We run a flying school where beginners learn to fly by video through gates, and open propellers break too often.
We need a small ducted quadcopter, steered by radio and flown through its own camera.

1. Volume: five craft a year.
2. Power: it must use the packs we own: four-cell lithium-polymer, 14.8 V, 1.3 Ah, 95C, 34 x 72 x 30 mm, 155 g, with an XT60 plug on a lead of about 115 mm.
3. Flight: 0.06 h (about 3.5 minutes) of gentle flight per charge, at an average of 260 W. Full lift must be at least twice the weight.
4. Mass: 950 g at most, ready to fly.
5. Size: 250 mm wide, 270 mm long and 160 mm high at most, with the pack plugged in and the aerial fitted.
6. Knocks: a flat wall must meet a guard before a blade, from any side. The craft must survive a level drop of 100 mm on to a hard floor.
7. View: a picture 110 degrees wide and 80 high with no part of the craft in it, and a tilt that can be set from level to 40 degrees up.
8. Radio: it must work with our 2.4 GHz radios and 5.8 GHz goggles.
9. Safety: loss of the radio signal must stop the fans. The pack must unplug without a hand passing over a fan.
10. Repair: a broken fan must be changeable in the field with hand tools, with no wiring disturbed.
11. Use: outdoors in dry weather, often left in the sun.
12. Cost: bought parts and material under 350 euros a craft, with no tooling charge.

The maker is a small model and prototype workshop. It can't pay for moulds, and its printers can't run polycarbonate or flexible plastics.

The designer's answer:

**How large a fan**

I size at the 950 g limit. That is 9.3 N, so each of four fans holds 2.3 N in a hover and must reach 4.7 N for twice the weight. For a given thrust, ideal fan power falls as diameter rises. If 89 mm fans hover at 260 W, 70 mm ones need about 260 x 89/70 = 330 W, which is over the brief. With the same duct section, 120 mm fans need two lips of 137 mm side by side, or 273 mm, which is too wide. So I take 89 mm.

The fan axes stand on a square with a 160 mm diagonal, 113.1 mm apart. The lips are 105.6 mm across, which leaves 7.5 mm between them. Diagonal fans turn the same way and neighbours opposite ways, so the torques cancel. Speed differences give roll, pitch and yaw, and nothing else has to move.

A mould for an impeller can't be paid for by twenty impellers a year. The cost aim therefore settles it: I buy the five-blade glass-filled nylon spares sold for model fans, with their spinners. The motors are bought 2212 outrunners, 1,400 rpm per volt, driving directly. That constant gives 6.8 mN m per ampere: 0.10 N m at 15 A lasting and 0.20 N m at 30 A. I estimate a hover at a likely 840 g to take 6.5 A in each motor's windings (0.044 N m, or 51 W at the shaft at 11,000 rpm), and 5.5 N of lift at 15 A and 18,000 rpm. Both are still to be tested. A 30 A channel for each motor covers the peak. Two ball bearings carry the shaft, and a clip under the lower one takes the thrust.

**Holding a millimetre round each fan**

The throat is 91 mm in bore, so the tip gap is 1.0 mm at its closest. Everything between motor and duct has to protect it. Four ducts bolted to a plate that carries the motors would be easier to replace singly, but each joint adds its own error to that gap, and more screws. I print ducts, struts, motor seats, bay floor and webs as one frame. At five a year a long print with supports costs less than fixtures. The material is ASA, because the craft lies in the sun and these printers can't run polycarbonate.

The duct wall is 3.3 mm at the throat and 2.3 mm at the outlet. Each motor stands on a seat below its duct, carried by three struts of 7 x 8 mm. A rim centres the motor with 0.1 mm of play a side.

The drop sets the struts. At 950 g and 100 mm there is 0.93 J, or 0.23 J a corner. If a rubber bumper gives 3 mm, the peak is 2 x 0.233 J / 3 mm = 155 N a foot, or 52 N a strut. Treated as a cantilever 22 mm long, a strut sees 52 x 22 / 75 mm³ = 15 MPa, against about 40 MPa for ASA along its layers. I estimate that such a drop uses about 0.6 mm of the tip gap. That needs a test.

Flexible feet can't be printed here. A hollow ASA foot goes under each seat, on the motor's own screws, with a bought 10 mm rubber bumper screwed to it.

**Driving a nylon hub without crushing it**

The plain way is to clamp the hub between a collet adapter and its nut. Gripping a smooth 3.17 mm shaft takes about 1.2 kN of draw (1.5 N m on an M6 thread). Over the ring of hub under a 14 mm nut that is 1,200 / 95 mm² = 13 MPa, all the time, and nylon creeps.

So the force stays in metal. The nut seats on a sleeve of the drive collar, and the collar's taper closes the collet. The sleeve centres the impeller, the collar's hexagon turns it, and an O-ring squeezed from 1.5 to 1.15 mm holds it down. The three pieces are turned from aluminium. Collar and nut share one 14 mm hexagon bar, which saves stock and milling.

**The bay between the ducts**

The pack could go on top or underneath. On top, its rounded corners would reach about 5 mm inside the bell mouths, and the video transmitter would lose its place. Underneath, the corners reach only 0.8 mm inside the outlets' edge. It hangs there in a strap, against a 2 mm rubber pad. The strap clears the ground by 12.8 mm.

Above the 3 mm floor stands a stack on the usual 30.5 mm square: four-channel speed controller, flight controller, then a slotted deck level with the lips. Only the flight controller floats, in silicone grommets, to keep fan vibration from its gyroscope. Brass eyelets inside them let the screws pull the rest tight.

The receiver is taped under the deck. The transmitter lies on top under a printed cover, which clamps the antenna socket's barrel on a small saddle, so that most of a knock on the antenna bypasses the solder joints.

The camera needs a place with no duct in view. Over the bay the lips would be in the picture. On an arm 77 mm ahead of the centre, the clear angle from the front of the lens is about 130 degrees when level. Two side screws clamp it at any tilt up to 45 degrees.

Three wires from each motor run inward under the duct's edge and up through the floor, so none crosses an inlet. The battery lead leaves at the rear on a tongue of the frame. It is tied there, which keeps lead and plug out of the rear ducts.

**Putting it together**

Motors and feet go on first, with four screws each through foot and seat, then bumpers, pad and strap. The camera arm slides in through the front web. Speed controller, capacitor and leads are soldered in before the flight controller covers them. The deck is made up at the bench, plugged in while held above the bay, and closed with the cover's four screws. The antenna goes on before any power.

Motor directions and failsafe are set with the fans off. Each impeller is balanced with its spinner and they stay a pair. To change one in the field, I take off one spinner screw and one nut.

**Against the brief**

- Volume: met. Nothing needs a mould or a die.
- Pack: met. Strap, pad and plug fit it, and its lead is drawn about 115 mm long.
- Flight time: not shown, and to be tested. Stopping at 80% of 19.2 Wh would give 0.059 h at 260 W, just too little. So I use 81%: 15.6 Wh / 260 W = 0.06 h. No margin is left: if 840 g takes 260 W, 950 g takes 260 x (950/840)^1.5 = 313 W, or 0.05 h. If the test hover draws over 260 W, weight must come off. The low-pack warning is set to the voltage that a test hover shows at that point, at a slight cost in pack life.
- Lift: to be tested. With the throttle capped to spare the plug, four times 5.1 N is 2.2 times the weight at 950 g. Uncapped it would be 2.4 times.
- Mass: to be weighed. Adding up the pieces gives about 840 g before the wires, which leaves 110 g for them under the limit. The hover is estimated at 840 g too, so the wires' weight costs some flight time.
- Size: met. 219 mm wide, about 241 mm long over the pack's lead, about 140 mm high, against 250, 270 and 160.
- Guards: met against a wall from the side, as the lips stand 8.3 mm outside the blades, though at the rear the plug and the pack's lead touch first. The fans are open above and below, but the blades lie at least 3 mm inside.
- Drop: to be tested.
- View and tilt: the tilt is met, at 45 degrees against 40. The picture isn't shown to be: the camera's entry must name a 110 by 80 degree lens, and its view past the lips at full tilt has to be worked out.
- Radio: the bands match. Whether the receiver pairs with the school's radios is to be tested.
- Signal loss: to be tested at set-up. Unplugging is met, as the plug is at the rear edge.
- Fan change: met, if the spares are balanced beforehand and the nut and screw get fresh thread lock and time for it to set.
- Sun: met against light for the printed pieces. All are ASA, the camera bracket too, as PETG would soften sooner. Heat isn't covered: creep under the screws of a hot, dark frame has to be worked out, and the pack kept in the shade.
- Cost: not costed, and to be added up against 350 euros before release. Bought fans and motors, the single print and the shared bar serve it.

Some weak spots stay open, above all a main supply without a fuse. That need is still missed: the model below has none, and no craft goes to the school until it does. One mount resonance is estimated near 213 Hz, or 12,800 rpm, inside the working range, so balance matters, and the struts must become more than (18,000/12,800)^2 = 2 times as stiff to lift it clear. Uncapped, full throttle would draw 60 to 67 A through a 60 A plug, though the pack would be empty after 70 s of it. The flight controller reads no current, so at set-up I tie the craft down, put a clamp meter on the battery lead and cap the throttle where a full pack gives 60 A. Lift goes as the current to the power 2/3, so at 14.8 V the cap leaves about 5.5 x (60/67)^(2/3) = 5.1 N a fan. A short after a crash could start a fire, so the battery lead must get a fuse, its size worked out to pass the capped throttle and spool-up, and its place still to be found, as the lead already fills the gap between the rear lips; it adds some grams, and the craft drops if it blows in flight. A pole thinner than about 70 mm can reach the lens between the front ducts. A broken duct means a new frame. Whether the school can live with these two has still to be asked.

design.py (build123d, millimetres) builds the pieces and their assembly, and ends with product, the parts list, where each made piece names the folder of its shop programs. Its other words: bodies: what moves as one, the first standing still; joins: how the copies of a body hold; joints: a tree, each at 0 in the pose drawn; cables: drawn only; order: each copy with the way it comes from, and how far; show: about six seconds of the product at work; in_place: wound, tied or threaded where it sits; yearly: how many are made in a year; spec: the ratings, loads, sizes and flows of such a product; drives: what moves each axis; balances: it walks, flies, swims or balances. Part 1 of 2:

FILE: design.py
"""Big Whoop: a ducted 4S FPV quadcopter. The nose points to -y, the antenna to +y."""
import math

from build123d import *


# Fan axes
DIAGONAL = 160
AXIS = DIAGONAL / 2 / math.sqrt(2)
# Name: bearing of the fan from the centre, hand (1 turns counter-clockwise), angle of its first blade
FANS = {"front left": (225, 1, -11), "front right": (315, -1, 25), "rear right": (45, 1, 32), "rear left": (135, -1, 41)}

# Ducts
DUCT_Z, LIP_Z = 46, 80
BORE_R, EXIT_R, DUCT_R, LIP_R = 45.5, 46.5, 48.8, 52.8
THROAT_Z0, THROAT_Z1 = 66, 69.5
RIM = 2.2
WEB_AT, WEB_T, WEB_TOP, WEB_SWEEP, WEB_R, WEB_INNER_R = 49, 3, 70, 3, 12, 14
FLOOR_T = 3
FLOOR_TOP = DUCT_Z + FLOOR_T

# Motor seats and struts
SEAT_Z, SEAT_T, SEAT_R = 35, 4.4, 16.5
MOTOR_Z = SEAT_Z + SEAT_T
SEAT_RIM_H, SEAT_PLAY = 4.5, 0.1  # the rim that centres the motor in its duct
STRUTS, STRUT_W, STRUT_T, STRUT_FLARE, STRUT_BLEND = 3, 7, 8, 3.5, 8
STRUT_IN, STRUT_KNEE, KNEE_R, ROOT_FLARE, ROOT_FLARE_AT = 15, 27, (12, 13), 3, 28
HAUNCH = (34, 23.5, 19)  # radii of the strut's underside at the duct's edge and at the seat's top and bottom
RELIEF_D = 8  # clears the shaft's clip
MOTOR_HOLES = [(8, 45), (9.5, 135), (8, 225), (9.5, 315)]  # 16 x 19 motor cross, M3: radius, and angle from the leads
MOTOR_VENTS, MOTOR_VENT_AT, MOTOR_VENT = 3, 9.3, (6, 3.6)  # cooling slots through motor base, seat and foot
LEAD_ANGLE, LEAD_WAY = 210, 7.6  # the leads leave beside the inner strut
M3_CLEAR, M3_SINK, M3_WASHER_T = 3.4, 6.8, 0.5

# Feet, from the sole
BUMPER_H, BUMPER_D, BUMPER_TIP_D, BUMPER_WEB, BUMPER_RECESS = 10, 20, 13, 3, 7
FOOT_H = SEAT_Z - BUMPER_H
FOOT_PLATE, FOOT_WALL, FOOT_WAIST, SOLE_R, SOLE_T = 2, 2, 14, 11, 2.5
FOOT_ACCESS, FOOT_INLET_H = 7.4, 5.5  # ways for the motor screws and the cooling air
FOOT_POST_R, FOOT_RIB, FOOT_PILOT, FOOT_PILOT_L = 3.8, 2, 2.3, 12  # the post for the bumper's screw

# 2212 motor, from its mounting face
MOTOR_R, MOTOR_H, BASE_T, BASE_RIM = 13.9, 26.5, 3.5, 6
STATOR_R, STATOR_H, STATOR_Z, TEETH = 11, 12, 8.5, 12
YOKE_R, TOOTH_W, SHOE_R, SLOT_W = 6.2, 1.6, 10.2, 1.4
MAGNETS, AIR_GAP, MAGNET_W, RING_R = 14, 0.25, 4.2, 13
BELL_Z, CAP_Z = 6.8, 23.2
TUBE_R, TUBE_TOP = 5, 21.5
SHAFT_D, SHAFT_TOP, SHAFT_TAIL = 3.17, 38, 2
BEARING_D, BEARING_W, RACE_R = 7.94, 3.57, 2.7  # R2-5 ZZ
CLIP_T, CLIP_GROOVE = 0.6, 2.3

# Collet adapter
COLLET_Z, COLLET_L, STUD_D, CONE_D, CONE_ANGLE = MOTOR_Z + MOTOR_H, 21, 6, 9, 12
CONE_LAND = 1.5
CONE_L = (CONE_D - STUD_D) / 2 / math.tan(math.radians(CONE_ANGLE))
COLLET_BORE, COLLET_BORE_L, SLIT_W, SLIT_L = 3.175, 12.5, 0.6, 10.5  # the bore is reamed 1/8 inch
STUD_THREAD_L, NOSE_TAP_L, NOSE_DRILL_D = 9, 6.5, 2.5
COLLAR_LIFT, COLLAR_H, COLLAR_AF, COLLAR_BORE = 2, 6.5, 14, 6.3
COLLAR_Z = COLLET_Z + COLLAR_LIFT
COLLAR_MOUTH = CONE_D - 2 * (COLLAR_LIFT - CONE_LAND) * math.tan(math.radians(CONE_ANGLE))
COLLAR_CONE_L = (COLLAR_MOUTH - COLLAR_BORE) / 2 / math.tan(math.radians(CONE_ANGLE))
HEX_LAND, HEX_CHAMFER = 13.6, (2, 1.15)  # the faces of collar and nut, and the 30 degree cut across their corners
CHAMFER, SMALL_CHAMFER = 0.5, 0.3

# Impeller, from the hub's lower edge
HUB_Z, HUB_H, HUB_R, HUB_WALL = 56, 21, 18, 1.8
TIP_R, BLADES, BLADE_W = 44.5, 5, 12.4
ROOT_EDGES, TIP_EDGES = (20.4, 0.9), (16.5, 11.2)  # heights of the leading and the trailing edge
ROOT_T, TIP_T, EDGE_T, CAMBER = 2.4, 1.4, 0.7, 0.05
HUB_SEAT = COLLAR_Z + COLLAR_H - HUB_Z
HUB_BOSS_R, HUB_PAD_R, HUB_SOCKET, HUB_CLAMP, HUB_BORE, RIB_T = 10.5, 8, 3, 4, 8, 1.4
SPIGOT_H, SPIGOT_T, SPIGOT_PLAY, LUG_W, VENT_D, VENT_AT = 2.5, 1.5, 0.01, 3, 3.2, 12.3

# The nut draws the collet against the collar's sleeve, metal on metal; an O-ring in its face holds the impeller down
O_RING_CORD, O_RING_ROOM = 1.5, 1.15
SLEEVE_D, SLEEVE_L = HUB_BORE - 0.02, HUB_CLAMP + O_RING_ROOM
NUT_H, NUT_RECESS_D, NUT_RECESS = 9, 12, 1
NUT_Z = COLLAR_Z + COLLAR_H + SLEEVE_L - NUT_RECESS

# Spinner, from its lower edge
SEAM = 0.2  # stays open, so that the post alone seats
SPINNER_Z, SPINNER_H, SPINNER_WALL = HUB_Z + HUB_H + SEAM, 22.8, 1.6
SPINNER_SIDE = [(17.2, 6.5), (14.7, 13), (10.2, 19)]  # radius, height
NOSE_R, NOSE_HOLE = 4.8, 8
POST_Z, POST_T, POST_R = NUT_Z + NUT_H - SPINNER_Z, 4, 5.5

# Electronics stack: M3 on the standard 30.5 mm square
STACK, BOARD, BOARD_T, BOARD_CORNER, BOARD_HOLE = 30.5, 36, 1.6, 2.5, 3.2
BOSS_D, BOSS_H, SPACER_D, SPACER_H, STANDOFF_H, STANDOFF_AF = 8, 3.9, 6, 5, 13, 5
# The screws pull boss, speed controller, spacer, eyelet, washer and standoff tight; only the flight controller floats, in grommets on the eyelets
EYELET_D, EYELET_L, EYELET_FLANGE_D, EYELET_FLANGE = 4, 4.6, 7, 0.6
DAMPER_D, DAMPER_SQUEEZE = 7.5, 0.2
FC_BOARD, FC_HOLE = 39, 5.5
FC_CORNER = (FC_BOARD - STACK) / 2
ESC_Z = FLOOR_TOP + BOSS_H
EYELET_Z = ESC_Z + BOARD_T + SPACER_H + EYELET_FLANGE
FC_Z = EYELET_Z + (EYELET_L - BOARD_T) / 2
STANDOFF_Z = EYELET_Z + EYELET_L + M3_WASHER_T
DECK_Z = STANDOFF_Z + STANDOFF_H
STACK_AT = [(x * STACK / 2, y * STACK / 2) for y in (-1, 1) for x in (-1, 1)]
PAD_T, PHASE_X, PHASE_Y, SUPPLY_X, SUPPLY_Y = 0.3, 16.5, (3, 6.3, 9.6), 4, 19.5
PHASE_D, SUPPLY_D = 2.3, 4.2  # silicone wire, 18 and 12 AWG
PAD_Z = ESC_Z + BOARD_T + PAD_T
WIRE_HOLE_AT, WIRE_HOLE = (26, 7.3), (11.5, 5.5)
CAP_D, CAP_L, CAP_Y = 12.5, 20, 24
TIE_W, TIE_T, TIE_Y = 2.5, 1, 33  # a cable tie holds the capacitor to the floor
# A tongue behind the rear web lies under the battery lead, which is tied to its end and so kept out of the rear ducts
TONGUE_W, TONGUE_Z, TONGUE_L, TONGUE_RISE, SHELF_L, LEAD_TIE_AT, LEAD_TIE_DROP = 2 * SUPPLY_D, 68.2, 39, 9, 16, 34, 4
TONGUE_PLACE = Pos(0, WEB_AT - WEB_T, WEB_TOP + 1.5) * Rot(TONGUE_RISE, 0, 0)
# JST SH sockets on the flight controller: middle of the mouth, and the bearing it faces
SOCKETS = {"esc": (-5, -FC_BOARD / 2, 270), "camera": (FC_BOARD / 2, -6, 0), "receiver": (-FC_BOARD / 2, -7, 180), "buzzer": (-FC_BOARD / 2, 6.5, 180), "video": (-6, FC_BOARD / 2, 90)}
SOCKET_H = 3
# The micro USB socket hangs under a tab of the board; its plug comes up through the floor
USB_AT, USB_TAB, USB_TAB_R, USB_WAY = (6, -24), (11, 27), 1, (12, 9.6)
BUZZER_D, BUZZER_H, BUZZER_X, BUZZER_CUP, BUZZER_PORT, BUZZER_PINS = 12, 9.5, -37, (1.4, 5.1), 4, 7.6  # it sounds down through the floor

# Deck
DECK_T, DECK_REACH, DECK_GAP, DECK_EDGE = 2, 36.7, 0.6, 1.5
DECK_TOP = DECK_Z + DECK_T
SLOTS, SLOT_FIRST, SLOT_PITCH, DECK_SLOT, DECK_RIB = 4, 21, 4.1, 2, 1.8
DECK_RIM, RIM_DROP, RIM_TAPER_AT, RIM_TIP_DROP = 1.8, 4, 27, 1.5  # stiffens the wings from below
POCKET_R, POCKET_H, POCKET_PLAY, POCKET_MOUTH = 4.6, 2, 0.4, 6.6  # hexagons that locate the deck and keep the standoffs from turning
DECK_HOLE, DECK_HOLE_AT = (7, 5), (-7.5, 13)  # for the transmitter's lead

# Video transmitter and cover, from the top face of the tilted board
VTX_Z, VTX_TILT, VTX_W, VTX_FRONT, VTX_REAR, VTX_T = 86.3, 8, 22, -19, 17, 1
VTX_PLAY = 0.2
# Two foam strips press the board against the cover's ledges: length, and place on the deck
FOAM_W, FOAM_PRESS, FRONT_FOAM, REAR_FOAM = 6, 0.3, (20, (0, -12.3)), (14, (3, 12.7))
VTX_SOCKET_AT, POWER_INDUCTOR_AT, FILTER_INDUCTOR_AT, BUTTON_AT, CHIP_AT = (-5.1, -15.6), (6.7, -15.3), (-1, 8.2), (6.9, 7.6), (-7.8, 8.5)
SMA_X, SMA_D, SMA_L, SMA_NUT_AT, SMA_NUT_L = 7.6, 6.35, 11, 6.5, 8.5  # SMA, 1/4-36
SMA_PLAY, SADDLE_FRONT, SADDLE_DROP = 0.45, 17.5, 2.2  # the cover clamps the socket's barrel on a saddle
VTX_PAD_PITCH = 2  # solder pads under the board
BAND_Y, WINDOW_Y, COVER_REAR = -10.6, (2.5, 13), 20.2
ROOF = (13.4, 2.6, 3.6)  # half width, height of the edge and of the crown
ARCH = (14.6, 3.1, 4.2)
ROOF_T, LEDGE, SKIRT_W, SKIRT_DROP = 1.4, 1, 19.4, 6.3
EAR_H, REAR_EAR_H, EAR_R, HEAD_ROOM, SILL_T = 2.5, 4.5, 3.8, 6.1, 1.8
VTX_PLACE = Pos(0, 0, VTX_Z) * Rot(VTX_TILT, 0, 0)
SMA_PLACE = VTX_PLACE * Pos(SMA_X, VTX_REAR, -VTX_T / 2)
ALONG_Y = Rot(-90, 0, 0)

# Antenna
STEM_D, STEM_START, STEM_BEND_R, STEM_BEND, STEM_END = 5.4, 13.5, 25, 47, 22.3
DOME_R, DOME_H, DOME_SEAM, DOME_DIMPLE, ANTENNA_ROLL = 16.8, 15, 2, 4, -6

# The camera stands on an arm ahead of the ducts' waist, where 120 degrees are clear; it tilts from level to 45 degrees up
CAMERA_W, CAMERA_L, LENS_D, LENS_L, CAMERA_Y, CAMERA_TILT, CAMERA_SWING = 14, 12, 8, 5.5, -77, 20, 9.8
ARM_W, ARM_T, ARM_TAIL, ARM_PLAY, BRACKET_T, BRACKET_L = 10, 7, -35, 0.2, 3, 9
BRACKET_SCREW_Y, BRACKET_SINK = (-39, -45), 1.2  # the heads lie ahead of the pack
CAMERA_Z = FLOOR_TOP + ARM_T + CAMERA_SWING
CAMERA_PLACE = Pos(0, CAMERA_Y, CAMERA_Z) * Rot(-CAMERA_TILT, 0, 0)

# Receiver and battery
RECEIVER, RECEIVER_Y, TAPE_T, AERIAL_L = (22, 12, 4), -3, 1, 23
RECEIVER_Z = DECK_Z - TAPE_T - RECEIVER[2] / 2
SIGNAL_D, SIGNAL_PITCH = 0.9, 1  # the cores of the signal leads
BATTERY, BATTERY_R = (34, 72, 30), 3
GRIP, GRIP_T, GRIP_CORNER = (22, 38), 2, 4
BATTERY_Z = DUCT_Z - GRIP_T - BATTERY[2] / 2
STRAP_W, STRAP_T = 16, 1.2
BALANCE_AT = (0, BATTERY[1] / 2 + 22, BATTERY_Z + 10)

# XT60 plug pair
XT60_W, XT60_T, XT60_L, XT60_GRIP, XT60_PITCH = 15.6, 8.1, 16, 7.5, 7.2
BOOT_D, BOOT_L = 5.6, 6
XT60_CUP, XT60_RIBS = 3, (2, 3.6, 5.2, 6.8)
PLUG_PLACE = Pos(-0.5, 103, 76) * Rot(-125, 0, 0)

UP = (Align.CENTER, Align.CENTER, Align.MIN)
DOWN = (Align.CENTER, Align.CENTER, Align.MAX)


def polar(r, angle):
    return r * math.cos(math.radians(angle)), r * math.sin(math.radians(angle))


def station(bearing):
    """The frame of one fan on the floor; its -x points to the craft's centre."""
    return Rot(0, 0, bearing) * Pos(DIAGONAL / 2, 0, 0)


def motor_holes(turn=0):
    return [polar(r, angle + turn) for r, angle in MOTOR_HOLES]


def star(reach, radius):
    """The room between the four ducts, out to reach."""
    with BuildSketch() as plan:
        Rectangle(2 * reach, 2 * reach)
        with GridLocations(2 * AXIS, 2 * AXIS, 2, 2):
            Circle(radius, mode=Mode.SUBTRACT)
    return plan.sketch


# ---------------------------------------------------------------- frame

def motor_vents(turn=0):
    with BuildSketch() as slots:
        with PolarLocations(MOTOR_VENT_AT, MOTOR_VENTS, start_angle=90 + turn, angular_range=270):
            SlotOverall(*MOTOR_VENT, rotation=90)
    return slots.sketch


def strut():
    """Blends into the duct's wall, runs level, and bends down to the motor seat; it widens at both ends."""
    top, wall = DUCT_Z + STRUT_T, DUCT_R - 1
    with BuildPart() as part:
        with BuildSketch(Plane.XZ):
            with BuildLine():
                Line((STRUT_KNEE, top), (EXIT_R - STRUT_BLEND, top))
                RadiusArc((EXIT_R - STRUT_BLEND, top), (EXIT_R, top + STRUT_BLEND), -STRUT_BLEND)
                Polyline((EXIT_R, top + STRUT_BLEND), (wall, top + STRUT_BLEND), (wall, DUCT_Z), (HAUNCH[0], DUCT_Z))
                RadiusArc((HAUNCH[0], DUCT_Z), (HAUNCH[1], MOTOR_Z), -KNEE_R[0])
                Polyline((HAUNCH[1], MOTOR_Z), (HAUNCH[2], SEAT_Z), (STRUT_IN, SEAT_Z), (STRUT_IN, MOTOR_Z + SEAT_RIM_H))
                RadiusArc((STRUT_IN, MOTOR_Z + SEAT_RIM_H), (STRUT_KNEE, top), KNEE_R[1])
            make_face()
        extrude(amount=2 * STRUT_W, both=True)
        with BuildSketch():
            with BuildLine():
                half, flare_at = STRUT_W / 2, EXIT_R - 3 * STRUT_FLARE
                Polyline((0, 0), (0, half + ROOT_FLARE), (STRUT_IN - 1, half + ROOT_FLARE))
                TangentArc((ROOT_FLARE_AT, half), (STRUT_IN - 1, half + ROOT_FLARE), tangent=(-1, 0))
                Line((ROOT_FLARE_AT, half), (flare_at, half))
                TangentArc((flare_at, half), (wall, half + STRUT_FLARE), tangent=(1, 0))
                Line((wall, half + STRUT_FLARE), (wall, 0))
                mirror(about=Plane.XZ)
            make_face()
        extrude(amount=LIP_Z, mode=Mode.INTERSECT)
    return part.part


def duct():
    """One duct with its bell mouth, its struts and its motor seat."""
    arm, vents, rim_top = strut(), motor_vents(LEAD_ANGLE), MOTOR_Z + SEAT_RIM_H
    pocket = MOTOR_R + SEAT_PLAY
    with BuildPart() as part:
        with BuildSketch(Plane.XZ):
            with BuildLine():
                Polyline((BORE_R, THROAT_Z1), (BORE_R, THROAT_Z0), (EXIT_R, DUCT_Z), (DUCT_R, DUCT_Z), (DUCT_R, WEB_TOP + 0.5))
                TangentArc((DUCT_R, WEB_TOP + 0.5), (LIP_R, LIP_Z - 1.2), tangent=(0, 1))
                RadiusArc((LIP_R, LIP_Z - 1.2), (LIP_R - 1, LIP_Z), -1.2)
                Line((LIP_R - 1, LIP_Z), (LIP_R - RIM, LIP_Z))
                TangentArc((BORE_R, THROAT_Z1), (LIP_R - RIM, LIP_Z), tangent=(0, 1))
            make_face()
        revolve(axis=Axis.Z)
        with BuildSketch(Plane.XZ):
            Polygon((RELIEF_D / 2, SEAT_Z), (SEAT_R, SEAT_Z), (SEAT_R, rim_top), (pocket + CHAMFER, rim_top), (pocket, rim_top - CHAMFER),
                    (pocket, MOTOR_Z + 1.2), (pocket - 1, MOTOR_Z), (RELIEF_D / 2, MOTOR_Z), align=None)
        revolve(axis=Axis.Z)
        with PolarLocations(0, STRUTS, start_angle=180):
            add(arm)
        with Locations(Pos(0, 0, MOTOR_Z + 1.5) * Rot(0, 0, LEAD_ANGLE)):
            Box(SEAT_R + 2, LEAD_WAY, SEAT_RIM_H, align=(Align.MIN, Align.CENTER, Align.MIN), mode=Mode.SUBTRACT)
        with BuildSketch(Plane.XY.offset(SEAT_Z)):
            add(vents)
            with Locations(*motor_holes(LEAD_ANGLE)):
                Circle(M3_CLEAR / 2)
        extrude(amount=SEAT_T, mode=Mode.SUBTRACT)
    return part.part


def tongue():
    """Level below, and rising with the battery lead on top"""
    with BuildPart() as part:
        with BuildSketch(Plane.XY.offset(TONGUE_Z)):
            with Locations((0, WEB_AT - WEB_T)):
                Rectangle(TONGUE_W, TONGUE_L, align=(Align.CENTER, Align.MIN))
                Rectangle(2 * (AXIS - BORE_R - 2), SHELF_L, align=(Align.CENTER, Align.MIN))
        extrude(amount=LIP_Z - TONGUE_Z)
        split(bisect_by=Plane(TONGUE_PLACE), keep=Keep.BOTTOM)
        with Locations((TONGUE_PLACE * Pos(0, LEAD_TIE_AT, -LEAD_TIE_DROP - TIE_T / 2)).position):
            Box(TONGUE_W, TIE_W + 1, TIE_T + 1.2, mode=Mode.SUBTRACT)
    return part.part


def make_frame():
    """Four ducts, tied by the floor of the electronics bay and four webs, in one print."""
    fan, lead_rest, bay, inside = duct(), tongue(), star(WEB_AT + WEB_SWEEP, DUCT_R - 0.5), WEB_AT - WEB_T
    with BuildPart() as part:
        with BuildSketch(Plane.XY.offset(DUCT_Z)):
            add(bay)
            with PolarLocations(WEB_AT + WEB_R, 4):
                Circle(WEB_R, mode=Mode.SUBTRACT)
        extrude(amount=WEB_TOP - DUCT_Z)
        with BuildSketch(Plane.XY.offset(FLOOR_TOP)):
            Rectangle(2 * (inside - WEB_INNER_R / 2), 2 * (inside - WEB_INNER_R / 2))
            with PolarLocations(inside - WEB_INNER_R, 4):
                Circle(WEB_INNER_R)
        extrude(amount=WEB_TOP, mode=Mode.SUBTRACT)
        with Locations(*[station(bearing) for bearing, _, _ in FANS.values()]):
            add(fan)
        # Bosses for the stack and the buzzer's cup
        with Locations(*[(x, y, FLOOR_TOP) for x, y in STACK_AT]):
            Cylinder(BOSS_D / 2, BOSS_H, align=UP)
        with Locations((BUZZER_X, 0, FLOOR_TOP)):
            Cylinder(BUZZER_D / 2 + BUZZER_CUP[0], BUZZER_CUP[1], align=UP)
            Cylinder(BUZZER_D / 2 + 0.15, BUZZER_CUP[1], align=UP, mode=Mode.SUBTRACT)
        # The tongue under the battery lead starts as a shelf between the rear ducts, and has a slot for its tie
        add(lead_rest)
        # Stack screws, slots for strap and tie, and ways for the motor leads, the USB plug and the buzzer's sound
        with Locations(*[Pos(x, y, DUCT_Z) * Rot(180, 0, 0) for x, y in STACK_AT]):
            CounterSinkHole(M3_CLEAR / 2, M3_SINK / 2, depth=FLOOR_T + BOSS_H, counter_sink_angle=90)
        with BuildSketch(Plane.XY.offset(DUCT_Z)):
            with GridLocations(BATTERY[0] + STRAP_T, 0, 2, 1):
                RectangleRounded(STRAP_T + 1, STRAP_W + 1.5, 0.6)
            with GridLocations(2 * WIRE_HOLE_AT[0], 2 * WIRE_HOLE_AT[1], 2, 2):
                SlotOverall(*WIRE_HOLE, rotation=90)
            with Locations(*[(x * (CAP_D + TIE_T) / 2, TIE_Y) for x in (-1, 1)]):
                RectangleRounded(TIE_T + 1, TIE_W + 1.5, 0.4)
            with Locations(USB_AT):
                RectangleRounded(*USB_WAY, 2)
            with Locations((BUZZER_X, 0)):
                Circle(BUZZER_PORT / 2)
        extrude(amount=FLOOR_T, mode=Mode.SUBTRACT)
        # A gabled window in the front web for the camera's arm and lead, and two screws for the arm
        with BuildSketch(Plane.XZ.offset(inside - WEB_T)):
            half, eaves = ARM_W / 2 + ARM_PLAY, FLOOR_TOP + ARM_T
            Polygon((-half, FLOOR_TOP), (half, FLOOR_TOP), (half, eaves), (0, eaves + half), (-half, eaves), align=None)
        extrude(amount=2 * WEB_T + WEB_SWEEP, mode=Mode.SUBTRACT)
        with Locations(*[Pos(0, y, DUCT_Z) * Rot(180, 0, 0) for y in BRACKET_SCREW_Y]):
            CounterBoreHole(1.3, 2.4, BRACKET_SINK, depth=FLOOR_T)
    return part.part


def make_foot():
    """A hollow dome under the motor seat. Its post takes the bumper's screw; cooling air comes in by the ways for the motor screws."""
    vents = motor_vents()
    with BuildPart() as part:
        with BuildSketch(Plane.XZ):
            with BuildLine():
                Polyline((SOLE_R, 0), (0, 0), (0, FOOT_H), (SEAT_R - CHAMFER, FOOT_H), (SEAT_R, FOOT_H - CHAMFER), (SEAT_R, FOOT_WAIST))
                TangentArc((SEAT_R, FOOT_WAIST), (SOLE_R, 0), tangent=(0, -1))
            make_face()
            with BuildLine():
                inner, ceiling, valley = SEAT_R - FOOT_WALL, FOOT_H - FOOT_PLATE, SOLE_R - 1
                Polyline((valley, SOLE_T), (FOOT_POST_R, SOLE_T + valley - FOOT_POST_R), (FOOT_POST_R, ceiling), (inner, ceiling), (inner, FOOT_WAIST))
                TangentArc((inner, FOOT_WAIST), (valley, SOLE_T), tangent=(0, -1))
            make_face(mode=Mode.SUBTRACT)
        revolve(axis=Axis.Z)
        with BuildSketch(Plane.XZ):
            Polygon((0, SOLE_T), (valley + 1, SOLE_T), (inner + 1, FOOT_WAIST - 4), (inner + 1, ceiling), (0, ceiling), align=None)
        extrude(amount=FOOT_RIB / 2, both=True)
        Cylinder(FOOT_PILOT / 2, FOOT_PILOT_L, align=UP, mode=Mode.SUBTRACT)
        with Locations(*motor_holes()):
            Cylinder(M3_CLEAR / 2, FOOT_H, align=UP, mode=Mode.SUBTRACT)
            Cylinder(FOOT_ACCESS / 2, FOOT_WAIST, align=UP, mode=Mode.SUBTRACT)
        with Locations(*[Rot(0, 0, angle) * Pos(r, 0) for r, angle in MOTOR_HOLES]):
            Box(SEAT_R, FOOT_ACCESS, FOOT_INLET_H, align=(Align.MIN, Align.CENTER, Align.MIN), mode=Mode.SUBTRACT)
        extrude(Plane.XY.offset(ceiling) * vents, amount=FOOT_PLATE, mode=Mode.SUBTRACT)
    return part.part


def make_deck():
    """The slotted plate between the lips, with a rim under its edge."""
    plan, field, inside = (star(DECK_REACH, LIP_R + DECK_GAP + inset) for inset in (0, DECK_EDGE, DECK_RIM))
    with BuildPart() as part:
        with BuildSketch() as plate:
            add(plan)
            Circle(DECK_REACH, mode=Mode.INTERSECT)
            fillet(plate.vertices(), 2.5)
        extrude(amount=DECK_T)
        with BuildSketch():
            with PolarLocations(0, 4):
                with Locations(*[(SLOT_FIRST + k * SLOT_PITCH, 0) for k in range(SLOTS)]):
                    Rectangle(DECK_SLOT, STACK)
            add(field, mode=Mode.INTERSECT)
            with GridLocations(0, 2 * SLOT_FIRST + SLOT_PITCH, 1, 2):
                Rectangle(DECK_RIB, SLOT_PITCH + DECK_SLOT, mode=Mode.SUBTRACT)
            with Locations(*STACK_AT):
                Circle(M3_CLEAR / 2)
            with Locations(DECK_HOLE_AT):
                SlotOverall(*DECK_HOLE, rotation=90)
        extrude(amount=DECK_T, mode=Mode.SUBTRACT)
        # The rim tapers toward the wings' tips
        with BuildSketch(mode=Mode.PRIVATE) as room:
            add(inside)
            Circle(DECK_REACH - DECK_RIM, mode=Mode.INTERSECT)
        with BuildSketch():
            add(plate.sketch)
            add(room.sketch, mode=Mode.SUBTRACT)
        extrude(amount=-RIM_DROP)
        with BuildSketch(Plane.XZ):
            Polygon((RIM_TAPER_AT, -RIM_DROP), (DECK_REACH + 1, -RIM_DROP), (DECK_REACH + 1, -RIM_TIP_DROP), align=None)
        revolve(axis=Axis.Z, mode=Mode.SUBTRACT)
        with BuildSketch():
            with Locations(*STACK_AT):
                Circle(POCKET_R)
            add(plan, mode=Mode.INTERSECT)
        extrude(amount=-POCKET_H)
        with BuildSketch():
            with Locations(*STACK_AT):
                RegularPolygon((STANDOFF_AF + POCKET_PLAY) / 2, 6, major_radius=False)
        extrude(amount=-RIM_DROP, mode=Mode.SUBTRACT)
        with Locations(*[Pos(x, y, -POCKET_H) for x, y in STACK_AT]):
            Cone(POCKET_MOUTH / 2, POCKET_MOUTH / 2 - 1, 1, align=UP, mode=Mode.SUBTRACT)
            Cylinder(POCKET_MOUTH / 2, RIM_DROP, align=DOWN, mode=Mode.SUBTRACT)
    return part.part


def make_cover():
    """The transmitter's hood: an arched band, a flared arch at the rear, a window between them and an open front."""
    board = Plane(Pos(0, 0, -DECK_TOP) * VTX_PLACE)
    across = lambda y: Plane(board.from_local_coords((0, y, 0)), x_dir=(1, 0, 0), z_dir=-board.y_dir)
    plan, room = star(DECK_REACH, LIP_R + DECK_GAP), VTX_W + 2 * VTX_PLAY

    def outline(half, edge, crown):
        with BuildSketch() as shape:
            with BuildLine():
                Polyline((half, edge), (SKIRT_W, -SKIRT_DROP), (SKIRT_W, -12), (-SKIRT_W, -12), (-SKIRT_W, -SKIRT_DROP), (-half, edge))
                ThreePointArc((-half, edge), (0, crown), (half, edge))
            make_face()
        return shape.sketch

    roof, arch = outline(*ROOF), outline(*ARCH)
    ceiling = outline(ROOF[0], ROOF[1] - ROOF_T, ROOF[2] - ROOF_T)
    with BuildPart() as hollow:
        extrude(across(VTX_REAR + VTX_PLAY) * ceiling, amount=VTX_REAR - BAND_Y + 1)
        with Locations(board):
            Box(room - 2 * LEDGE, 60, 30, mode=Mode.INTERSECT)
            with Locations((0, (VTX_FRONT + VTX_REAR) / 2, 0)):
                Box(room, VTX_REAR - VTX_FRONT + 2 * VTX_PLAY, 12, align=DOWN)
            with Locations((0, sum(WINDOW_Y) / 2, 0)):
                Box(room, WINDOW_Y[1] - WINDOW_Y[0], 10, align=UP)
    with BuildPart() as part:
        extrude(across(WINDOW_Y[1]) * roof, amount=WINDOW_Y[1] - BAND_Y)
        loft([across(WINDOW_Y[1]) * roof, across(COVER_REAR) * arch])
        with BuildSketch():
            with Locations((0, -STACK / 2)):
                SlotCenterToCenter(STACK, 2 * EAR_R)
            with Locations((0, VTX_FRONT - SILL_T)):
                RectangleRounded(room + 2 * SILL_T, 12, 1.5, align=(Align.CENTER, Align.MIN))
            with Locations((0, -STACK / 2)):
                Rectangle(STACK + 2 * EAR_R, 6, align=(Align.CENTER, Align.MIN))
        extrude(amount=EAR_H)
        with Locations(*STACK_AT[2:]):
            Cylinder(EAR_R, REAR_EAR_H, align=UP)
        extrude(plan, amount=20, mode=Mode.INTERSECT)
        add(hollow.part, mode=Mode.SUBTRACT)
        # The antenna's socket comes up through a notch in the rear wall, whose crown bears on it
        with BuildSketch(across(COVER_REAR + 1)):
            with Locations((SMA_X, -(VTX_T + SMA_PLAY) / 2 - 6)):
                SlotCenterToCenter(12, SMA_D + SMA_PLAY, rotation=90)
        extrude(amount=COVER_REAR + 1 - VTX_REAR, mode=Mode.SUBTRACT)
        for places, seat in ((STACK_AT[:2], EAR_H), (STACK_AT[2:], REAR_EAR_H)):
            with BuildSketch(Plane.XY.offset(seat)):
                with Locations(*[(x + math.copysign(EAR_R, x), y) for x, y in places]):
                    SlotCenterToCenter(2 * EAR_R, HEAD_ROOM)
            extrude(amount=15, mode=Mode.SUBTRACT)
            with Locations(*places):
                Cylinder(M3_CLEAR / 2, seat, align=UP, mode=Mode.SUBTRACT)
    return part.part


def make_antenna_saddle():
    """Stands in the cover's notch under the socket's barrel; its tab drops into the deck's first slot"""
    barrel, rear = Pos(-SMA_X, 0, -DECK_TOP) * SMA_PLACE, SLOT_FIRST + DECK_SLOT / 2 - 0.1
    with BuildPart() as part:
        with Locations((0, rear, 0)):
            Box(SMA_D, rear - SADDLE_FRONT, 10, align=(Align.CENTER, Align.MAX, Align.MIN))
            Box(SMA_D, DECK_SLOT - 0.2, DECK_T - 0.2, align=(Align.CENTER, Align.MAX, Align.MAX))
        split(bisect_by=Plane(barrel).offset(-SADDLE_DROP), keep=Keep.BOTTOM)
        with Locations(barrel * ALONG_Y):
            Cylinder(SMA_D / 2, 2 * SMA_L, mode=Mode.SUBTRACT)
    return part.part


def make_camera_bracket():
    """An arm from the bay's floor through the front web; two side screws clamp the camera in its fork at any tilt"""
    pivot = CAMERA_Z - FLOOR_TOP
    with BuildPart() as part:
        with BuildSketch(Plane.YZ):
            Rectangle(BRACKET_L, pivot, align=(Align.CENTER, Align.MIN))
            with Locations((0, pivot)):
                Circle(BRACKET_L / 2)
        extrude(amount=CAMERA_W / 2 + BRACKET_T, both=True)
        with Locations(*[Pos(x * (CAMERA_W / 2 + BRACKET_T), 0, pivot) * Rot(0, x * 90, 0) for x in (-1, 1)]):
            CounterBoreHole(1.1, 2.1, BRACKET_SINK, depth=BRACKET_T)
        with Locations((0, 0, ARM_T)):
            Box(CAMERA_W, BRACKET_L, 2 * pivot, align=UP, mode=Mode.SUBTRACT)
        with BuildSketch():
            half, fork, tail = ARM_W / 2, CAMERA_W / 2 + BRACKET_T, ARM_TAIL - CAMERA_Y
            side = [(fork, BRACKET_L / 2), (half, BRACKET_L / 2 + 2 * (fork - half)), (half, tail - 1), (half - 1, tail)]
            Polygon(*side, *[(-x, y) for x, y in reversed(side)], align=None)
        extrude(amount=ARM_T)
        with Locations(*[(0, y - CAMERA_Y) for y in BRACKET_SCREW_Y]):
            Cylinder(0.9, ARM_T, align=UP, mode=Mode.SUBTRACT)
    return part.part


# ---------------------------------------------------------------- rotors

def blade_section(r):
    """A cambered foil across the blade at radius r; the leading edge is high and lies toward +y."""
    f = (r - HUB_R) / (TIP_R - HUB_R)
    lead, trail = (a + (b - a) * f for a, b in zip(ROOT_EDGES, TIP_EDGES))
    thick = ROOT_T + (TIP_T - ROOT_T) * f
    nose, tail = Vector(BLADE_W / 2, lead), Vector(-BLADE_W / 2, trail)
    chord = tail - nose
    normal = Vector(chord.Y, -chord.X).normalized()

    def skin(s, side):
        swell = (thick - EDGE_T) / 2 * math.sin(math.pi * s ** 0.65)
        return nose + chord * s + normal * (4 * CAMBER * chord.length * s * (1 - s) + side * (EDGE_T / 2 + swell))

    steps = (0, 0.08, 0.2, 0.4, 0.6, 0.8, 1)
    with BuildSketch() as foil:
        with BuildLine():
            Spline(*[skin(s, 1) for s in steps])
            Line(skin(1, 1), skin(1, -1))
            Spline(*[skin(s, -1) for s in steps])
            ThreePointArc(skin(0, -1), nose - chord.normalized() * EDGE_T * 0.4, skin(0, 1))
        make_face()
    return Plane.YZ.offset(r) * foil.sketch


def make_impeller_ccw():
    """The bought moulding: five twisted blades on a cup that reaches down over the motor."""
    sections, bore = [blade_section(r) for r in (HUB_R - 2, (HUB_R + TIP_R) / 2, TIP_R + 0.5)], HUB_R - HUB_WALL
    with BuildPart() as blade:
        loft(sections)
        Cylinder(TIP_R, HUB_H, align=UP, mode=Mode.INTERSECT)
    with BuildPart() as part:
        Cylinder(HUB_R, HUB_H, align=UP)
        with PolarLocations(0, BLADES):
            add(blade.part)
        Cylinder(bore, HUB_SEAT, align=UP, mode=Mode.SUBTRACT)
        # Boss, ribs and the hexagon that the collar drives
        with BuildSketch(Plane.XY.offset(HUB_SEAT)):
            Circle(HUB_BOSS_R)
            with PolarLocations((HUB_BOSS_R + bore) / 2, BLADES):
                Rectangle(bore - HUB_BOSS_R + 1, RIB_T)
            RegularPolygon(COLLAR_AF / 2 + 0.15, 6, major_radius=False, mode=Mode.SUBTRACT)
        extrude(amount=-HUB_SOCKET)
        with Locations((0, 0, HUB_SEAT)):
            Cylinder(HUB_PAD_R, HUB_CLAMP, align=UP)
        # The spinner is a push fit on the spigot, whose two notches take its lugs
        with BuildSketch(Plane.XY.offset(HUB_H)):
            Circle(HUB_R - SPINNER_WALL - SPIGOT_PLAY)
            Circle(HUB_R - SPINNER_WALL - SPIGOT_T, mode=Mode.SUBTRACT)
        extrude(amount=SPIGOT_H)
        chamfer(part.edges(Select.LAST).filter_by(GeomType.CIRCLE).group_by(Axis.Z)[-1].sort_by(SortBy.RADIUS)[-1], CHAMFER)
        with Locations((0, 0, HUB_H)):
            with PolarLocations(bore - 1, 2):
                Box(4, LUG_W + 0.4, SPIGOT_H, align=UP, mode=Mode.SUBTRACT)
        with BuildSketch(Plane.XY.offset(HUB_SEAT)):
            Circle(HUB_BORE / 2)
            with PolarLocations(VENT_AT, BLADES, start_angle=180 / BLADES):
                Circle(VENT_D / 2)
        extrude(amount=HUB_CLAMP, mode=Mode.SUBTRACT)
    return part.part


def make_impeller_cw():
    other = make_impeller_ccw()
    with BuildPart() as part:
        add(mirror(other, about=Plane.XZ, mode=Mode.PRIVATE))
    return part.part


def make_spinner():
    """The bought bullet nose; the post inside it bears on the top of the impeller's nut."""
    bore, roof = HUB_R - SPINNER_WALL, SPINNER_H - 2.4
    inside = [(r - SPINNER_WALL * math.cos(tilt), z - SPINNER_WALL * math.sin(tilt)) for (r, z), tilt in zip(SPINNER_SIDE, map(math.radians, (13, 28, 47)))]
    with BuildPart() as part:
        with BuildSketch(Plane.XZ):
            with BuildLine():
                Spline((HUB_R, 0), *SPINNER_SIDE, (NOSE_R, SPINNER_H), tangents=((0, 1), (-2, 1)))
                Polyline((NOSE_R, SPINNER_H), (NOSE_HOLE / 2, SPINNER_H), (NOSE_HOLE / 2, POST_Z + POST_T), (M3_CLEAR / 2, POST_Z + POST_T), (M3_CLEAR / 2, POST_Z), (POST_R, POST_Z), (POST_R, roof))
                Spline((bore, SPIGOT_H), *inside, (POST_R, roof), tangents=((0, 1), (-1.6, 1)))
                Polyline((bore, SPIGOT_H), (bore, 0), (HUB_R, 0))
            make_face()
        revolve(axis=Axis.Z)
        with PolarLocations(bore - 0.4, 2):
            Box(2, LUG_W, SPIGOT_H + 1.5, align=UP)  # lugs
    return part.part


def make_collet():
    """A slit cone that grips the 3.17 mm shaft, with an M6 stud for the nut and an M3 hole for the spinner"""
    stud, bore, core, top = STUD_D / 2, COLLET_BORE / 2, NOSE_DRILL_D / 2, COLLET_L
    with BuildPart() as part:
        with BuildSketch(Plane.XZ):
            Polygon((bore + SMALL_CHAMFER, 0), (CONE_D / 2, 0), (CONE_D / 2, CONE_LAND), (stud, CONE_LAND + CONE_L), (stud, top - CHAMFER), (stud - CHAMFER, top),
                    (1.5, top), (1.5, top - NOSE_TAP_L), (core, top - NOSE_TAP_L), (core, COLLET_BORE_L + (bore - core) / math.tan(math.radians(59))),
                    (bore, COLLET_BORE_L), (bore, SMALL_CHAMFER), align=None)
        revolve(axis=Axis.Z)
        Box(2 * CONE_D, SLIT_W, SLIT_L, align=UP, mode=Mode.SUBTRACT)
    return part.part


def hexagon_side(height):
    """The turned outline of a length of hexagon bar, from its lower face to its upper one."""
    land, (out, up) = HEX_LAND / 2, HEX_CHAMFER
    return (land, 0), (land + out, up), (land + out, height - up), (land, height)


def make_collar():
    """Hexagon bar with a taper bore: it closes the collet and drives the impeller, which its sleeve centres"""
    bore, sleeve, top = COLLAR_BORE / 2, SLEEVE_D / 2, COLLAR_H + SLEEVE_L
    with BuildPart() as part:
        with BuildSketch():
            RegularPolygon(COLLAR_AF / 2, 6, major_radius=False)
        extrude(amount=top)
        with BuildSketch(Plane.XZ):
            Polygon((COLLAR_MOUTH / 2, 0), *hexagon_side(COLLAR_H), (sleeve, COLLAR_H), (sleeve, top - SMALL_CHAMFER), (sleeve - SMALL_CHAMFER / 2, top),
                    (bore, top), (bore, COLLAR_CONE_L), align=None)
        revolve(axis=Axis.Z, mode=Mode.INTERSECT)
    return part.part


def make_impeller_nut():
    """An M6 nut from the collar's bar: the floor of its recess seats on the sleeve and squeezes the O-ring"""
    with BuildPart() as part:
        with BuildSketch():
            RegularPolygon(COLLAR_AF / 2, 6, major_radius=False)
        extrude(amount=NUT_H)
        with BuildSketch(Plane.XZ):
            Polygon((NUT_RECESS_D / 2, 0), *hexagon_side(NUT_H), (STUD_D / 2, NUT_H), (STUD_D / 2, NUT_RECESS), (NUT_RECESS_D / 2, NUT_RECESS), align=None)
        revolve(axis=Axis.Z, mode=Mode.INTERSECT)
    return part.part


# ---------------------------------------------------------------- bought: motor

def ring(inner, outer, z0, z1):
    with BuildPart() as part:
        with BuildSketch(Plane.XY.offset(z0)):
            Circle(outer)
            Circle(inner, mode=Mode.SUBTRACT)
        extrude(amount=z1 - z0)
    return part.part


def make_motor_base():
    """Base and bearing tube; the leads leave toward +x."""
    seat, vents = BEARING_D / 2, motor_vents()
    with BuildPart() as part:
        with BuildSketch(Plane.XZ):
            Polygon((seat, 0), (MOTOR_R - 1.5, 0), (MOTOR_R, 2), (MOTOR_R, BASE_RIM), (RING_R, BASE_RIM), (RING_R, BASE_T), (TUBE_R + 0.4, BASE_T), (TUBE_R + 0.4, STATOR_Z), (TUBE_R, STATOR_Z), (TUBE_R, TUBE_TOP),
                    (seat, TUBE_TOP), (seat, TUBE_TOP - BEARING_W), (seat - 0.6, TUBE_TOP - BEARING_W), (seat - 0.6, BEARING_W), (seat, BEARING_W), align=None)
        revolve(axis=Axis.Z)
        with BuildSketch():
            with Locations(*motor_holes()):
                Circle(1.5)
            add(vents)
        extrude(amount=BASE_T, mode=Mode.SUBTRACT)
        with Locations((MOTOR_R - 2, 0, 1.5)):
            Box(8, LEAD_WAY, BASE_RIM, align=UP, mode=Mode.SUBTRACT)
    return part.part


def make_motor_stator():
    with BuildPart() as part:
        with BuildSketch(Plane.XY.offset(STATOR_Z)):
            Circle(STATOR_R)
            Circle(SHOE_R, mode=Mode.SUBTRACT)
            with PolarLocations(STATOR_R, TEETH, start_angle=180 / TEETH):
                Rectangle(3, SLOT_W, mode=Mode.SUBTRACT)
            with PolarLocations((YOKE_R + SHOE_R) / 2, TEETH):
                Rectangle(SHOE_R - YOKE_R + 0.6, TOOTH_W)
            Circle(YOKE_R)
            Circle(TUBE_R, mode=Mode.SUBTRACT)
        extrude(amount=STATOR_H)
    return part.part


def make_motor_winding():
    """Twelve coils, linked under the stator."""
    inner, outer = YOKE_R + 0.3, SHOE_R - 0.3
    with BuildPart() as coil:
        with BuildSketch(Plane.YZ.offset(inner)):
            with Locations((0, STATOR_Z + STATOR_H / 2)):
                RectangleRounded(TOOTH_W + 1.7, STATOR_H + 3.6, 1.4)
                Rectangle(TOOTH_W, STATOR_H, mode=Mode.SUBTRACT)
        extrude(amount=outer - inner)
    with BuildPart() as part:
        with PolarLocations(0, TEETH):
            add(coil.part)
        with BuildSketch(Plane.XY.offset(STATOR_Z - 2.6)):
            Circle(outer - 0.5)
            Circle(inner + 1, mode=Mode.SUBTRACT)
        extrude(amount=1.4)
    return part.part


def make_motor_bell():
    """Flux ring and vented cap."""
    shaft = SHAFT_D / 2
    with BuildPart() as part:
        with BuildSketch(Plane.XZ):
            Polygon((RING_R, BELL_Z), (MOTOR_R, BELL_Z), (MOTOR_R, CAP_Z), (MOTOR_R - 3, MOTOR_H - 0.8), (4.5, MOTOR_H - 0.8), (4, MOTOR_H), (shaft, MOTOR_H), (shaft, TUBE_TOP),
                    (RACE_R - 0.3, TUBE_TOP), (4, CAP_Z), (4, CAP_Z + 0.8), (RING_R - 2, CAP_Z + 0.8), (RING_R, CAP_Z - 1), align=None)
        revolve(axis=Axis.Z)
        with Locations((0, 0, CAP_Z)):
            with PolarLocations(7.8, 5):
                Cylinder(2.7, 5, align=UP, mode=Mode.SUBTRACT)
    return part.part


def make_motor_magnets():
    """Fourteen magnets in their bed of adhesive."""
    bed = ring(RING_R - 0.3, RING_R, STATOR_Z, STATOR_Z + STATOR_H)
    with BuildPart() as part:
        with BuildSketch(Plane.XY.offset(STATOR_Z)):
            with PolarLocations(RING_R - 1, MAGNETS):
                Rectangle(2.5, MAGNET_W)
            Circle(STATOR_R + AIR_GAP, mode=Mode.SUBTRACT)
            Circle(RING_R, mode=Mode.INTERSECT)
        extrude(amount=STATOR_H)
        add(bed)
    return part.part


def make_motor_shaft():
    groove = ring(CLIP_GROOVE / 2, SHAFT_D, -CLIP_T, 0)
    with BuildPart() as part:
        with Locations((0, 0, -SHAFT_TAIL)):
            Cylinder(SHAFT_D / 2, SHAFT_TOP + SHAFT_TAIL, align=UP)
        chamfer(part.edges().filter_by(GeomType.CIRCLE), 0.3)
        add(groove, mode=Mode.SUBTRACT)
    return part.part


def make_motor_clip():
    return ring(CLIP_GROOVE / 2, RACE_R - 0.2, -CLIP_T, 0)


def make_bearing_outer():
    return ring(RACE_R + 0.05, BEARING_D / 2, 0, BEARING_W)


def make_bearing_inner():
    return ring(SHAFT_D / 2, RACE_R, 0, BEARING_W)


# ---------------------------------------------------------------- bought: electrics

def stack_board(side, corner, hole):
    with BuildSketch() as plan:
        RectangleRounded(side, side, corner)
        with Locations(*STACK_AT):
            Circle(hole / 2, mode=Mode.SUBTRACT)
    return plan.sketch


def make_flight_controller():
    """The bare board, with holes for the grommets and a tab for the USB socket"""
    plan = stack_board(FC_BOARD, FC_CORNER, FC_HOLE)
    with BuildPart() as part:
        with BuildSketch() as outline:
            add(plan)
            with Locations((USB_AT[0], -USB_TAB[1])):
                Rectangle(USB_TAB[0], USB_TAB[1] - FC_BOARD / 2, align=(Align.CENTER, Align.MIN))
            fillet(outline.vertices().filter_by(lambda v: v.Y < -BOARD / 2 and abs(v.X - USB_AT[0]) < USB_TAB[0] / 2 + 0.1), USB_TAB_R)
        extrude(amount=BOARD_T)
    return part.part


def make_buzzer():
    """Its sound hole is below and its pins on top"""
    with BuildPart() as part:
        Cylinder(BUZZER_D / 2, BUZZER_H, align=UP)
        Cylinder(1, 1.5, align=UP, mode=Mode.SUBTRACT)
        with Locations((0, 0, BUZZER_H)):
            with GridLocations(0, BUZZER_PINS, 1, 2):
                Cylinder(0.3, 2, align=UP)
    return part.part


def make_speed_controller():
    """Twenty-four MOSFETs on top, four controllers and their gate drivers below"""
    plan = stack_board(BOARD, BOARD_CORNER, BOARD_HOLE)
    with BuildPart() as part:
        extrude(plan, amount=BOARD_T)
        with Locations((0, SUPPLY_Y - 1, 0)):
            Box(16, 7, BOARD_T, align=UP)
        with Locations((0, 0, BOARD_T)):
            with GridLocations(4.3, 5.4, 6, 4):
                Box(3.3, 3.3, 0.9, align=UP)
            with Locations(*[(x * PHASE_X, y * at) for x in (-1, 1) for y in (-1, 1) for at in PHASE_Y]):
                Box(3, 2.6, PAD_T, align=UP)
            with Locations((-SUPPLY_X, SUPPLY_Y), (SUPPLY_X, SUPPLY_Y)):
                Box(5.5, 5, PAD_T, align=UP)
            with Locations((SOCKETS["esc"][0], -BOARD / 2 + 2.1)):
                Box(8, 4.2, SOCKET_H, align=UP)
        with GridLocations(14, 14, 2, 2):
            with GridLocations(6, 0, 2, 1):
                Box(4, 4, 0.9, align=DOWN)
    return part.part


def make_capacitor():
    """Lies along +y; its leads point to the speed controller"""
    with BuildPart() as part:
        with BuildSketch(Plane.XZ):
            Circle(CAP_D / 2)
        extrude(amount=-CAP_L)
        fillet(part.edges().filter_by(GeomType.CIRCLE), 0.8)
        with BuildSketch(Plane.XZ):
            with GridLocations(5, 0, 2, 1):
                Circle(0.35)
        extrude(amount=CAP_Y - SUPPLY_Y + 1)
    return part.part


def cable_tie(width, z0, z1, head_z):
    """A closed tie round what is that wide and reaches from z0 to z1, with its head at the right."""
    with BuildPart() as part:
        with BuildSketch(Plane.XZ):
            with Locations((0, (z0 + z1) / 2)):
                RectangleRounded(width + 2 * TIE_T, z1 - z0 + 2 * TIE_T, TIE_T + 0.4)
                RectangleRounded(width, z1 - z0, 0.4, mode=Mode.SUBTRACT)
        extrude(amount=TIE_W / 2, both=True)
        with Locations((width / 2, 0, head_z)):
            Box(3.8, 4.6, 4.6, align=(Align.MIN, Align.CENTER, Align.CENTER))
    return part.part


def make_cable_tie():
    """Through the floor and over the capacitor"""
    return cable_tie(CAP_D, DUCT_Z, FLOOR_TOP + CAP_D, FLOOR_TOP + CAP_D / 2)


def make_lead_tie():
    """Through the tongue and over the battery lead"""
    return cable_tie(TONGUE_W, -LEAD_TIE_DROP, SUPPLY_D, -1)


def make_transmitter():
    """The board, with its shield can below and its small parts on top."""
    with BuildPart() as part:
        with Locations((0, (VTX_FRONT + VTX_REAR) / 2, 0)):
            Box(VTX_W, VTX_REAR - VTX_FRONT, VTX_T, align=DOWN)
        with Locations((0, 0, -VTX_T)):
            Box(16, 18, 2.2, align=DOWN)
        with Locations(CHIP_AT):
            Box(4, 4.4, 1.3, align=UP)
            with GridLocations(1, 0, 4, 1):
                Box(0.4, 6.2, 0.5, align=UP)
        with Locations((0, -4.5, 0)):
            with GridLocations(4, 5, 4, 2):
                Box(2, 1.25, 0.8, align=UP)
        with Locations((CHIP_AT[0], WINDOW_Y[0] + 1.2), (BUTTON_AT[0], WINDOW_Y[0] + 1.5)):
            with GridLocations(1.5, 0, 3, 1):
                Box(0.8, 1.6, 0.8, align=UP)
        with Locations((*DECK_HOLE_AT, -VTX_T)):
            with GridLocations(VTX_PAD_PITCH, 0, 3, 1):
                Box(1.4, 2.5, PAD_T, align=DOWN)
    return part.part


def make_transmitter_socket():
    """JST GH, six pins."""
    with BuildPart() as part:
        Box(11.6, 4.6, 4, align=UP)
        with Locations((0, -1, 0.7)):
            Box(9, 3.4, 2.5, align=UP, mode=Mode.SUBTRACT)
        with Locations((0, -0.4, 1.6)):
            with GridLocations(1.25, 0, 6, 1):
                Box(0.4, 2.6, 0.6, align=UP)
    return part.part


def inductor(side, height):
    with BuildPart() as part:
        Box(side, side, height, align=UP)
        fillet(part.edges().filter_by(Axis.Z), 0.6)
    return part.part


def make_power_inductor():
    return inductor(7.4, 3.2)


def make_filter_inductor():
    return inductor(6.2, 2.8)


def make_channel_button():
    with BuildPart() as part:
        Box(6, 3.6, 1.6, align=UP)
        with BuildSketch():
            SlotOverall(3, 1.8)
        extrude(amount=2.2)
    return part.part


def foam(length, place):
    """A strip on the deck, squeezed to the board's slope"""
    with BuildPart() as part:
        Box(length, FOAM_W, 10, align=UP)
        split(bisect_by=Plane(Pos(*place, DECK_TOP).inverse() * VTX_PLACE).offset(FOAM_PRESS - VTX_T), keep=Keep.BOTTOM)
    return part.part


def make_front_foam():
    return foam(*FRONT_FOAM)


def make_rear_foam():
    return foam(*REAR_FOAM)


def make_antenna_socket():
    """SMA edge socket along +z, from the board's rear edge."""
    with BuildPart() as part:
        Cylinder(SMA_D / 2, SMA_L, align=UP)
        with Locations((0, 0, SMA_NUT_AT)):
            Cylinder(SMA_D / 2 + 0.6, 1, align=DOWN)
        with Locations((0, 0, SMA_L)):
            Hole(2.3, 2)
    return part.part

def make_antenna_nut():
    """SMA plug, 8 mm across the flats."""
    with BuildPart() as part:
        with BuildSketch():
            RegularPolygon(4, 6, major_radius=False)
        extrude(amount=SMA_NUT_L - 2.5)
        Cylinder(3.8, SMA_NUT_L, align=UP)
        Cylinder(SMA_D / 2, SMA_L - SMA_NUT_AT, align=UP, mode=Mode.SUBTRACT)
    return part.part


def make_antenna():
    """A sleeved coaxial stem, bent upward, with the cloverleaf's cap on its end."""
    with BuildLine(Plane.YZ) as path:
        first = Line((0, 0), (STEM_START, 0))
        bend = JernArc(first @ 1, first % 1, STEM_BEND_R, STEM_BEND)
    lean = math.radians(STEM_BEND)
    end = Plane((0, STEM_START + STEM_BEND_R * math.sin(lean), STEM_BEND_R * (1 - math.cos(lean))), x_dir=(1, 0, 0), z_dir=(0, math.cos(lean), math.sin(lean)))
    with BuildPart() as part:
        with BuildSketch(Plane.XZ):
            Circle(STEM_D / 2)
        sweep(path=path.line)
        with BuildSketch(Plane.XZ):
            Circle(STEM_D / 2 + 0.4)
        extrude(amount=-(STEM_START - 1))
        with BuildSketch(Plane(end.origin, x_dir=(1, 0, 0), z_dir=-end.y_dir)) as cap:
            Polygon((0, 0), (STEM_D / 2, 0), (STEM_D / 2, 5), (3.1, 5.5), (4.1, STEM_END), (DOME_R, STEM_END), (DOME_R + 0.3, STEM_END + 3), (DOME_R - 2, STEM_END + DOME_H), (0, STEM_END + DOME_H + 1), align=None)
            fillet(cap.vertices().sort_by(Axis.Y)[-2], 6.5)
            fillet(cap.vertices().filter_by(lambda v: abs(v.X - DOME_R) < 0.01), 1.2)
            # The seam between the dome and its base, and the dimple in its crown
            with Locations((DOME_R + 0.3, STEM_END + DOME_SEAM)):
                Rectangle(1.2, 0.4, mode=Mode.SUBTRACT)
            with Locations((0, STEM_END + DOME_H + 1)):
                Rectangle(DOME_DIMPLE, 1.6, mode=Mode.SUBTRACT)
        revolve(axis=Axis(end.origin, end.z_dir))
    return part.part


def make_camera():
    """Looks to -y"""
    with BuildPart() as part:
        Box(CAMERA_W, CAMERA_L, CAMERA_W)
        fillet(part.edges().filter_by(Axis.Y), 1.5)
        with BuildSketch(Plane.XZ.offset(CAMERA_L / 2)):
            Circle(LENS_D / 2)
        extrude(amount=LENS_L)
        for side in (-1, 1):
            with BuildSketch(Plane.YZ.offset(side * CAMERA_W / 2)):
                Circle(1)
            extrude(amount=-side * 4, mode=Mode.SUBTRACT)
    return part.part


def make_receiver():
    """A sleeved board; its quarter-wave wire aerial starts inside the sleeve and ends under the right wing"""
    with BuildPart() as part:
        Box(*RECEIVER, align=DOWN)
        fillet(part.edges().filter_by(Axis.X), 1)
        with BuildSketch(Plane.YZ.offset(RECEIVER[0] / 2)):
            with Locations((-RECEIVER_Y, -RECEIVER[2] / 2 - 0.5)):
                Circle(0.5)
        extrude(amount=AERIAL_L)
    return part.part


def make_receiver_tape():
    with BuildPart() as part:
        Box(RECEIVER[0] - 2, RECEIVER[1] - 2, TAPE_T, align=DOWN)
    return part.part


def make_battery():
    with BuildPart() as part:
        Box(*BATTERY)
        fillet(part.edges(), BATTERY_R)
    return part.part


def make_battery_pad():
    """Keeps the pack from sliding and off the screw heads"""
    with BuildPart() as part:
        with BuildSketch():
            RectangleRounded(*GRIP, GRIP_CORNER)
        extrude(amount=GRIP_T)
    return part.part


def make_strap():
    """A hook-and-loop strap round the pack and the bay's floor"""
    low = BATTERY_Z - BATTERY[2] / 2
    with BuildPart() as part:
        with BuildSketch(Plane.XZ):
            with Locations((0, (low + FLOOR_TOP) / 2)):
                RectangleRounded(BATTERY[0] + 2 * STRAP_T, FLOOR_TOP - low + 2 * STRAP_T, STRAP_T + 0.4)
                RectangleRounded(BATTERY[0], FLOOR_TOP - low, 0.4, mode=Mode.SUBTRACT)
        extrude(amount=STRAP_W / 2, both=True)
    return part.part


def xt60(grow):
    """The keyed outline of an XT60 housing."""
    with BuildSketch() as plan:
        Rectangle(XT60_W + 2 * grow, XT60_T + 2 * grow)
        chamfer(plan.vertices().group_by(Axis.X)[-1], 2.4 + grow / 2)
    return plan.sketch


def make_power_plug():
    """XT60 with pins, on the craft's lead; it mates along +z."""
    outside, mouth = xt60(0), xt60(-0.8)
    with BuildPart() as part:
        extrude(outside, amount=XT60_L)
        extrude(Pos(0, 0, XT60_L) * mouth, amount=-XT60_GRIP, mode=Mode.SUBTRACT)
        with GridLocations(XT60_PITCH, 0, 2, 1):
            Cylinder(1.75, XT60_L - 1, align=UP)
            Cylinder(SUPPLY_D / 2, XT60_CUP, align=DOWN)
        # Grip ribs
        with Locations(*[(-1, side * XT60_T / 2, z) for side in (-1, 1) for z in XT60_RIBS]):
            Box(XT60_W - 5, 0.8, 0.8, mode=Mode.SUBTRACT)
    return part.part


def make_plug_boot():
    """Heat-shrink tube over a solder cup and the end of its lead."""
    return ring(SUPPLY_D / 2, BOOT_D / 2, -BOOT_L, 0)


def make_battery_plug():
    """XT60 with sockets, on the pack's lead"""
    outside, nose = xt60(0), xt60(-0.85)
    with BuildPart() as part:
        extrude(outside, amount=XT60_L - XT60_GRIP)
        extrude(nose, amount=-XT60_GRIP + 0.2)
        with GridLocations(XT60_PITCH, 0, 2, 1):
            Cylinder(1.75, XT60_GRIP, align=DOWN, mode=Mode.SUBTRACT)
    return part.part


def make_balance_plug():
    """JST XH, five ways, for the charger"""
    with BuildPart() as part:
        Box(14.8, 7.5, 4.1)
        with Locations((0, 3.75, 0)):
            with GridLocations(2.5, 0, 5, 1):
                Box(1.2, 6, 1.2, mode=Mode.SUBTRACT)
    return part.part


# ---------------------------------------------------------------- bought: fasteners

def screw(d, length, head, socket):
    """head: the corners of its half section, from the shank outward and up."""
    with BuildPart() as part:
        with BuildSketch(Plane.XZ):
            Polygon((0, -length), (d / 2 - 0.3, -length), (d / 2, 0.3 - length), *head, (0, head[-1][1]), align=None)
        revolve(axis=Axis.Z)
        with BuildSketch(Plane.XY.offset(head[-1][1])):
            RegularPolygon(socket / 2, 6, major_radius=False)
        extrude(amount=-0.4 * d, mode=Mode.SUBTRACT)
    return part.part


def button_screw(length):
    return screw(3, length, [(1.5, 0), (2.85, 0), (2.85, 0.3), (2.55, 0.75), (2, 1.25), (1.3, 1.65)], 2)


def make_motor_screw():
    return button_screw(10)


def make_front_cover_screw():
    return button_screw(10)


def make_rear_cover_screw():
    return button_screw(10)


def make_stack_screw():
    return screw(3, 25, [(1.5, -1.86), (3.36, 0)], 2)


def make_spinner_screw():
    return screw(3, 10, [(1.5, 0), (2.75, 0), (2.75, 2.7), (2.5, 3)], 2.5)


def make_camera_screw():
    return screw(2, 5, [(1, 0), (1.9, 0), (1.9, 1.8), (1.75, 2)], 1.5)


def make_bracket_screw():
    return screw(2.2, 6.5, [(1.1, 0), (2.1, 0), (2.1, 1), (1.4, 1.8)], 1.3)


def make_motor_washer():
    return ring(1.6, 3.5, 0, M3_WASHER_T)


def make_spinner_washer():
    return make_motor_washer()


def make_stack_washer():
    return make_motor_washer()


def make_o_ring():
    with BuildPart() as part:
        Torus((HUB_BORE + O_RING_CORD) / 2, O_RING_CORD / 2)
    return part.part
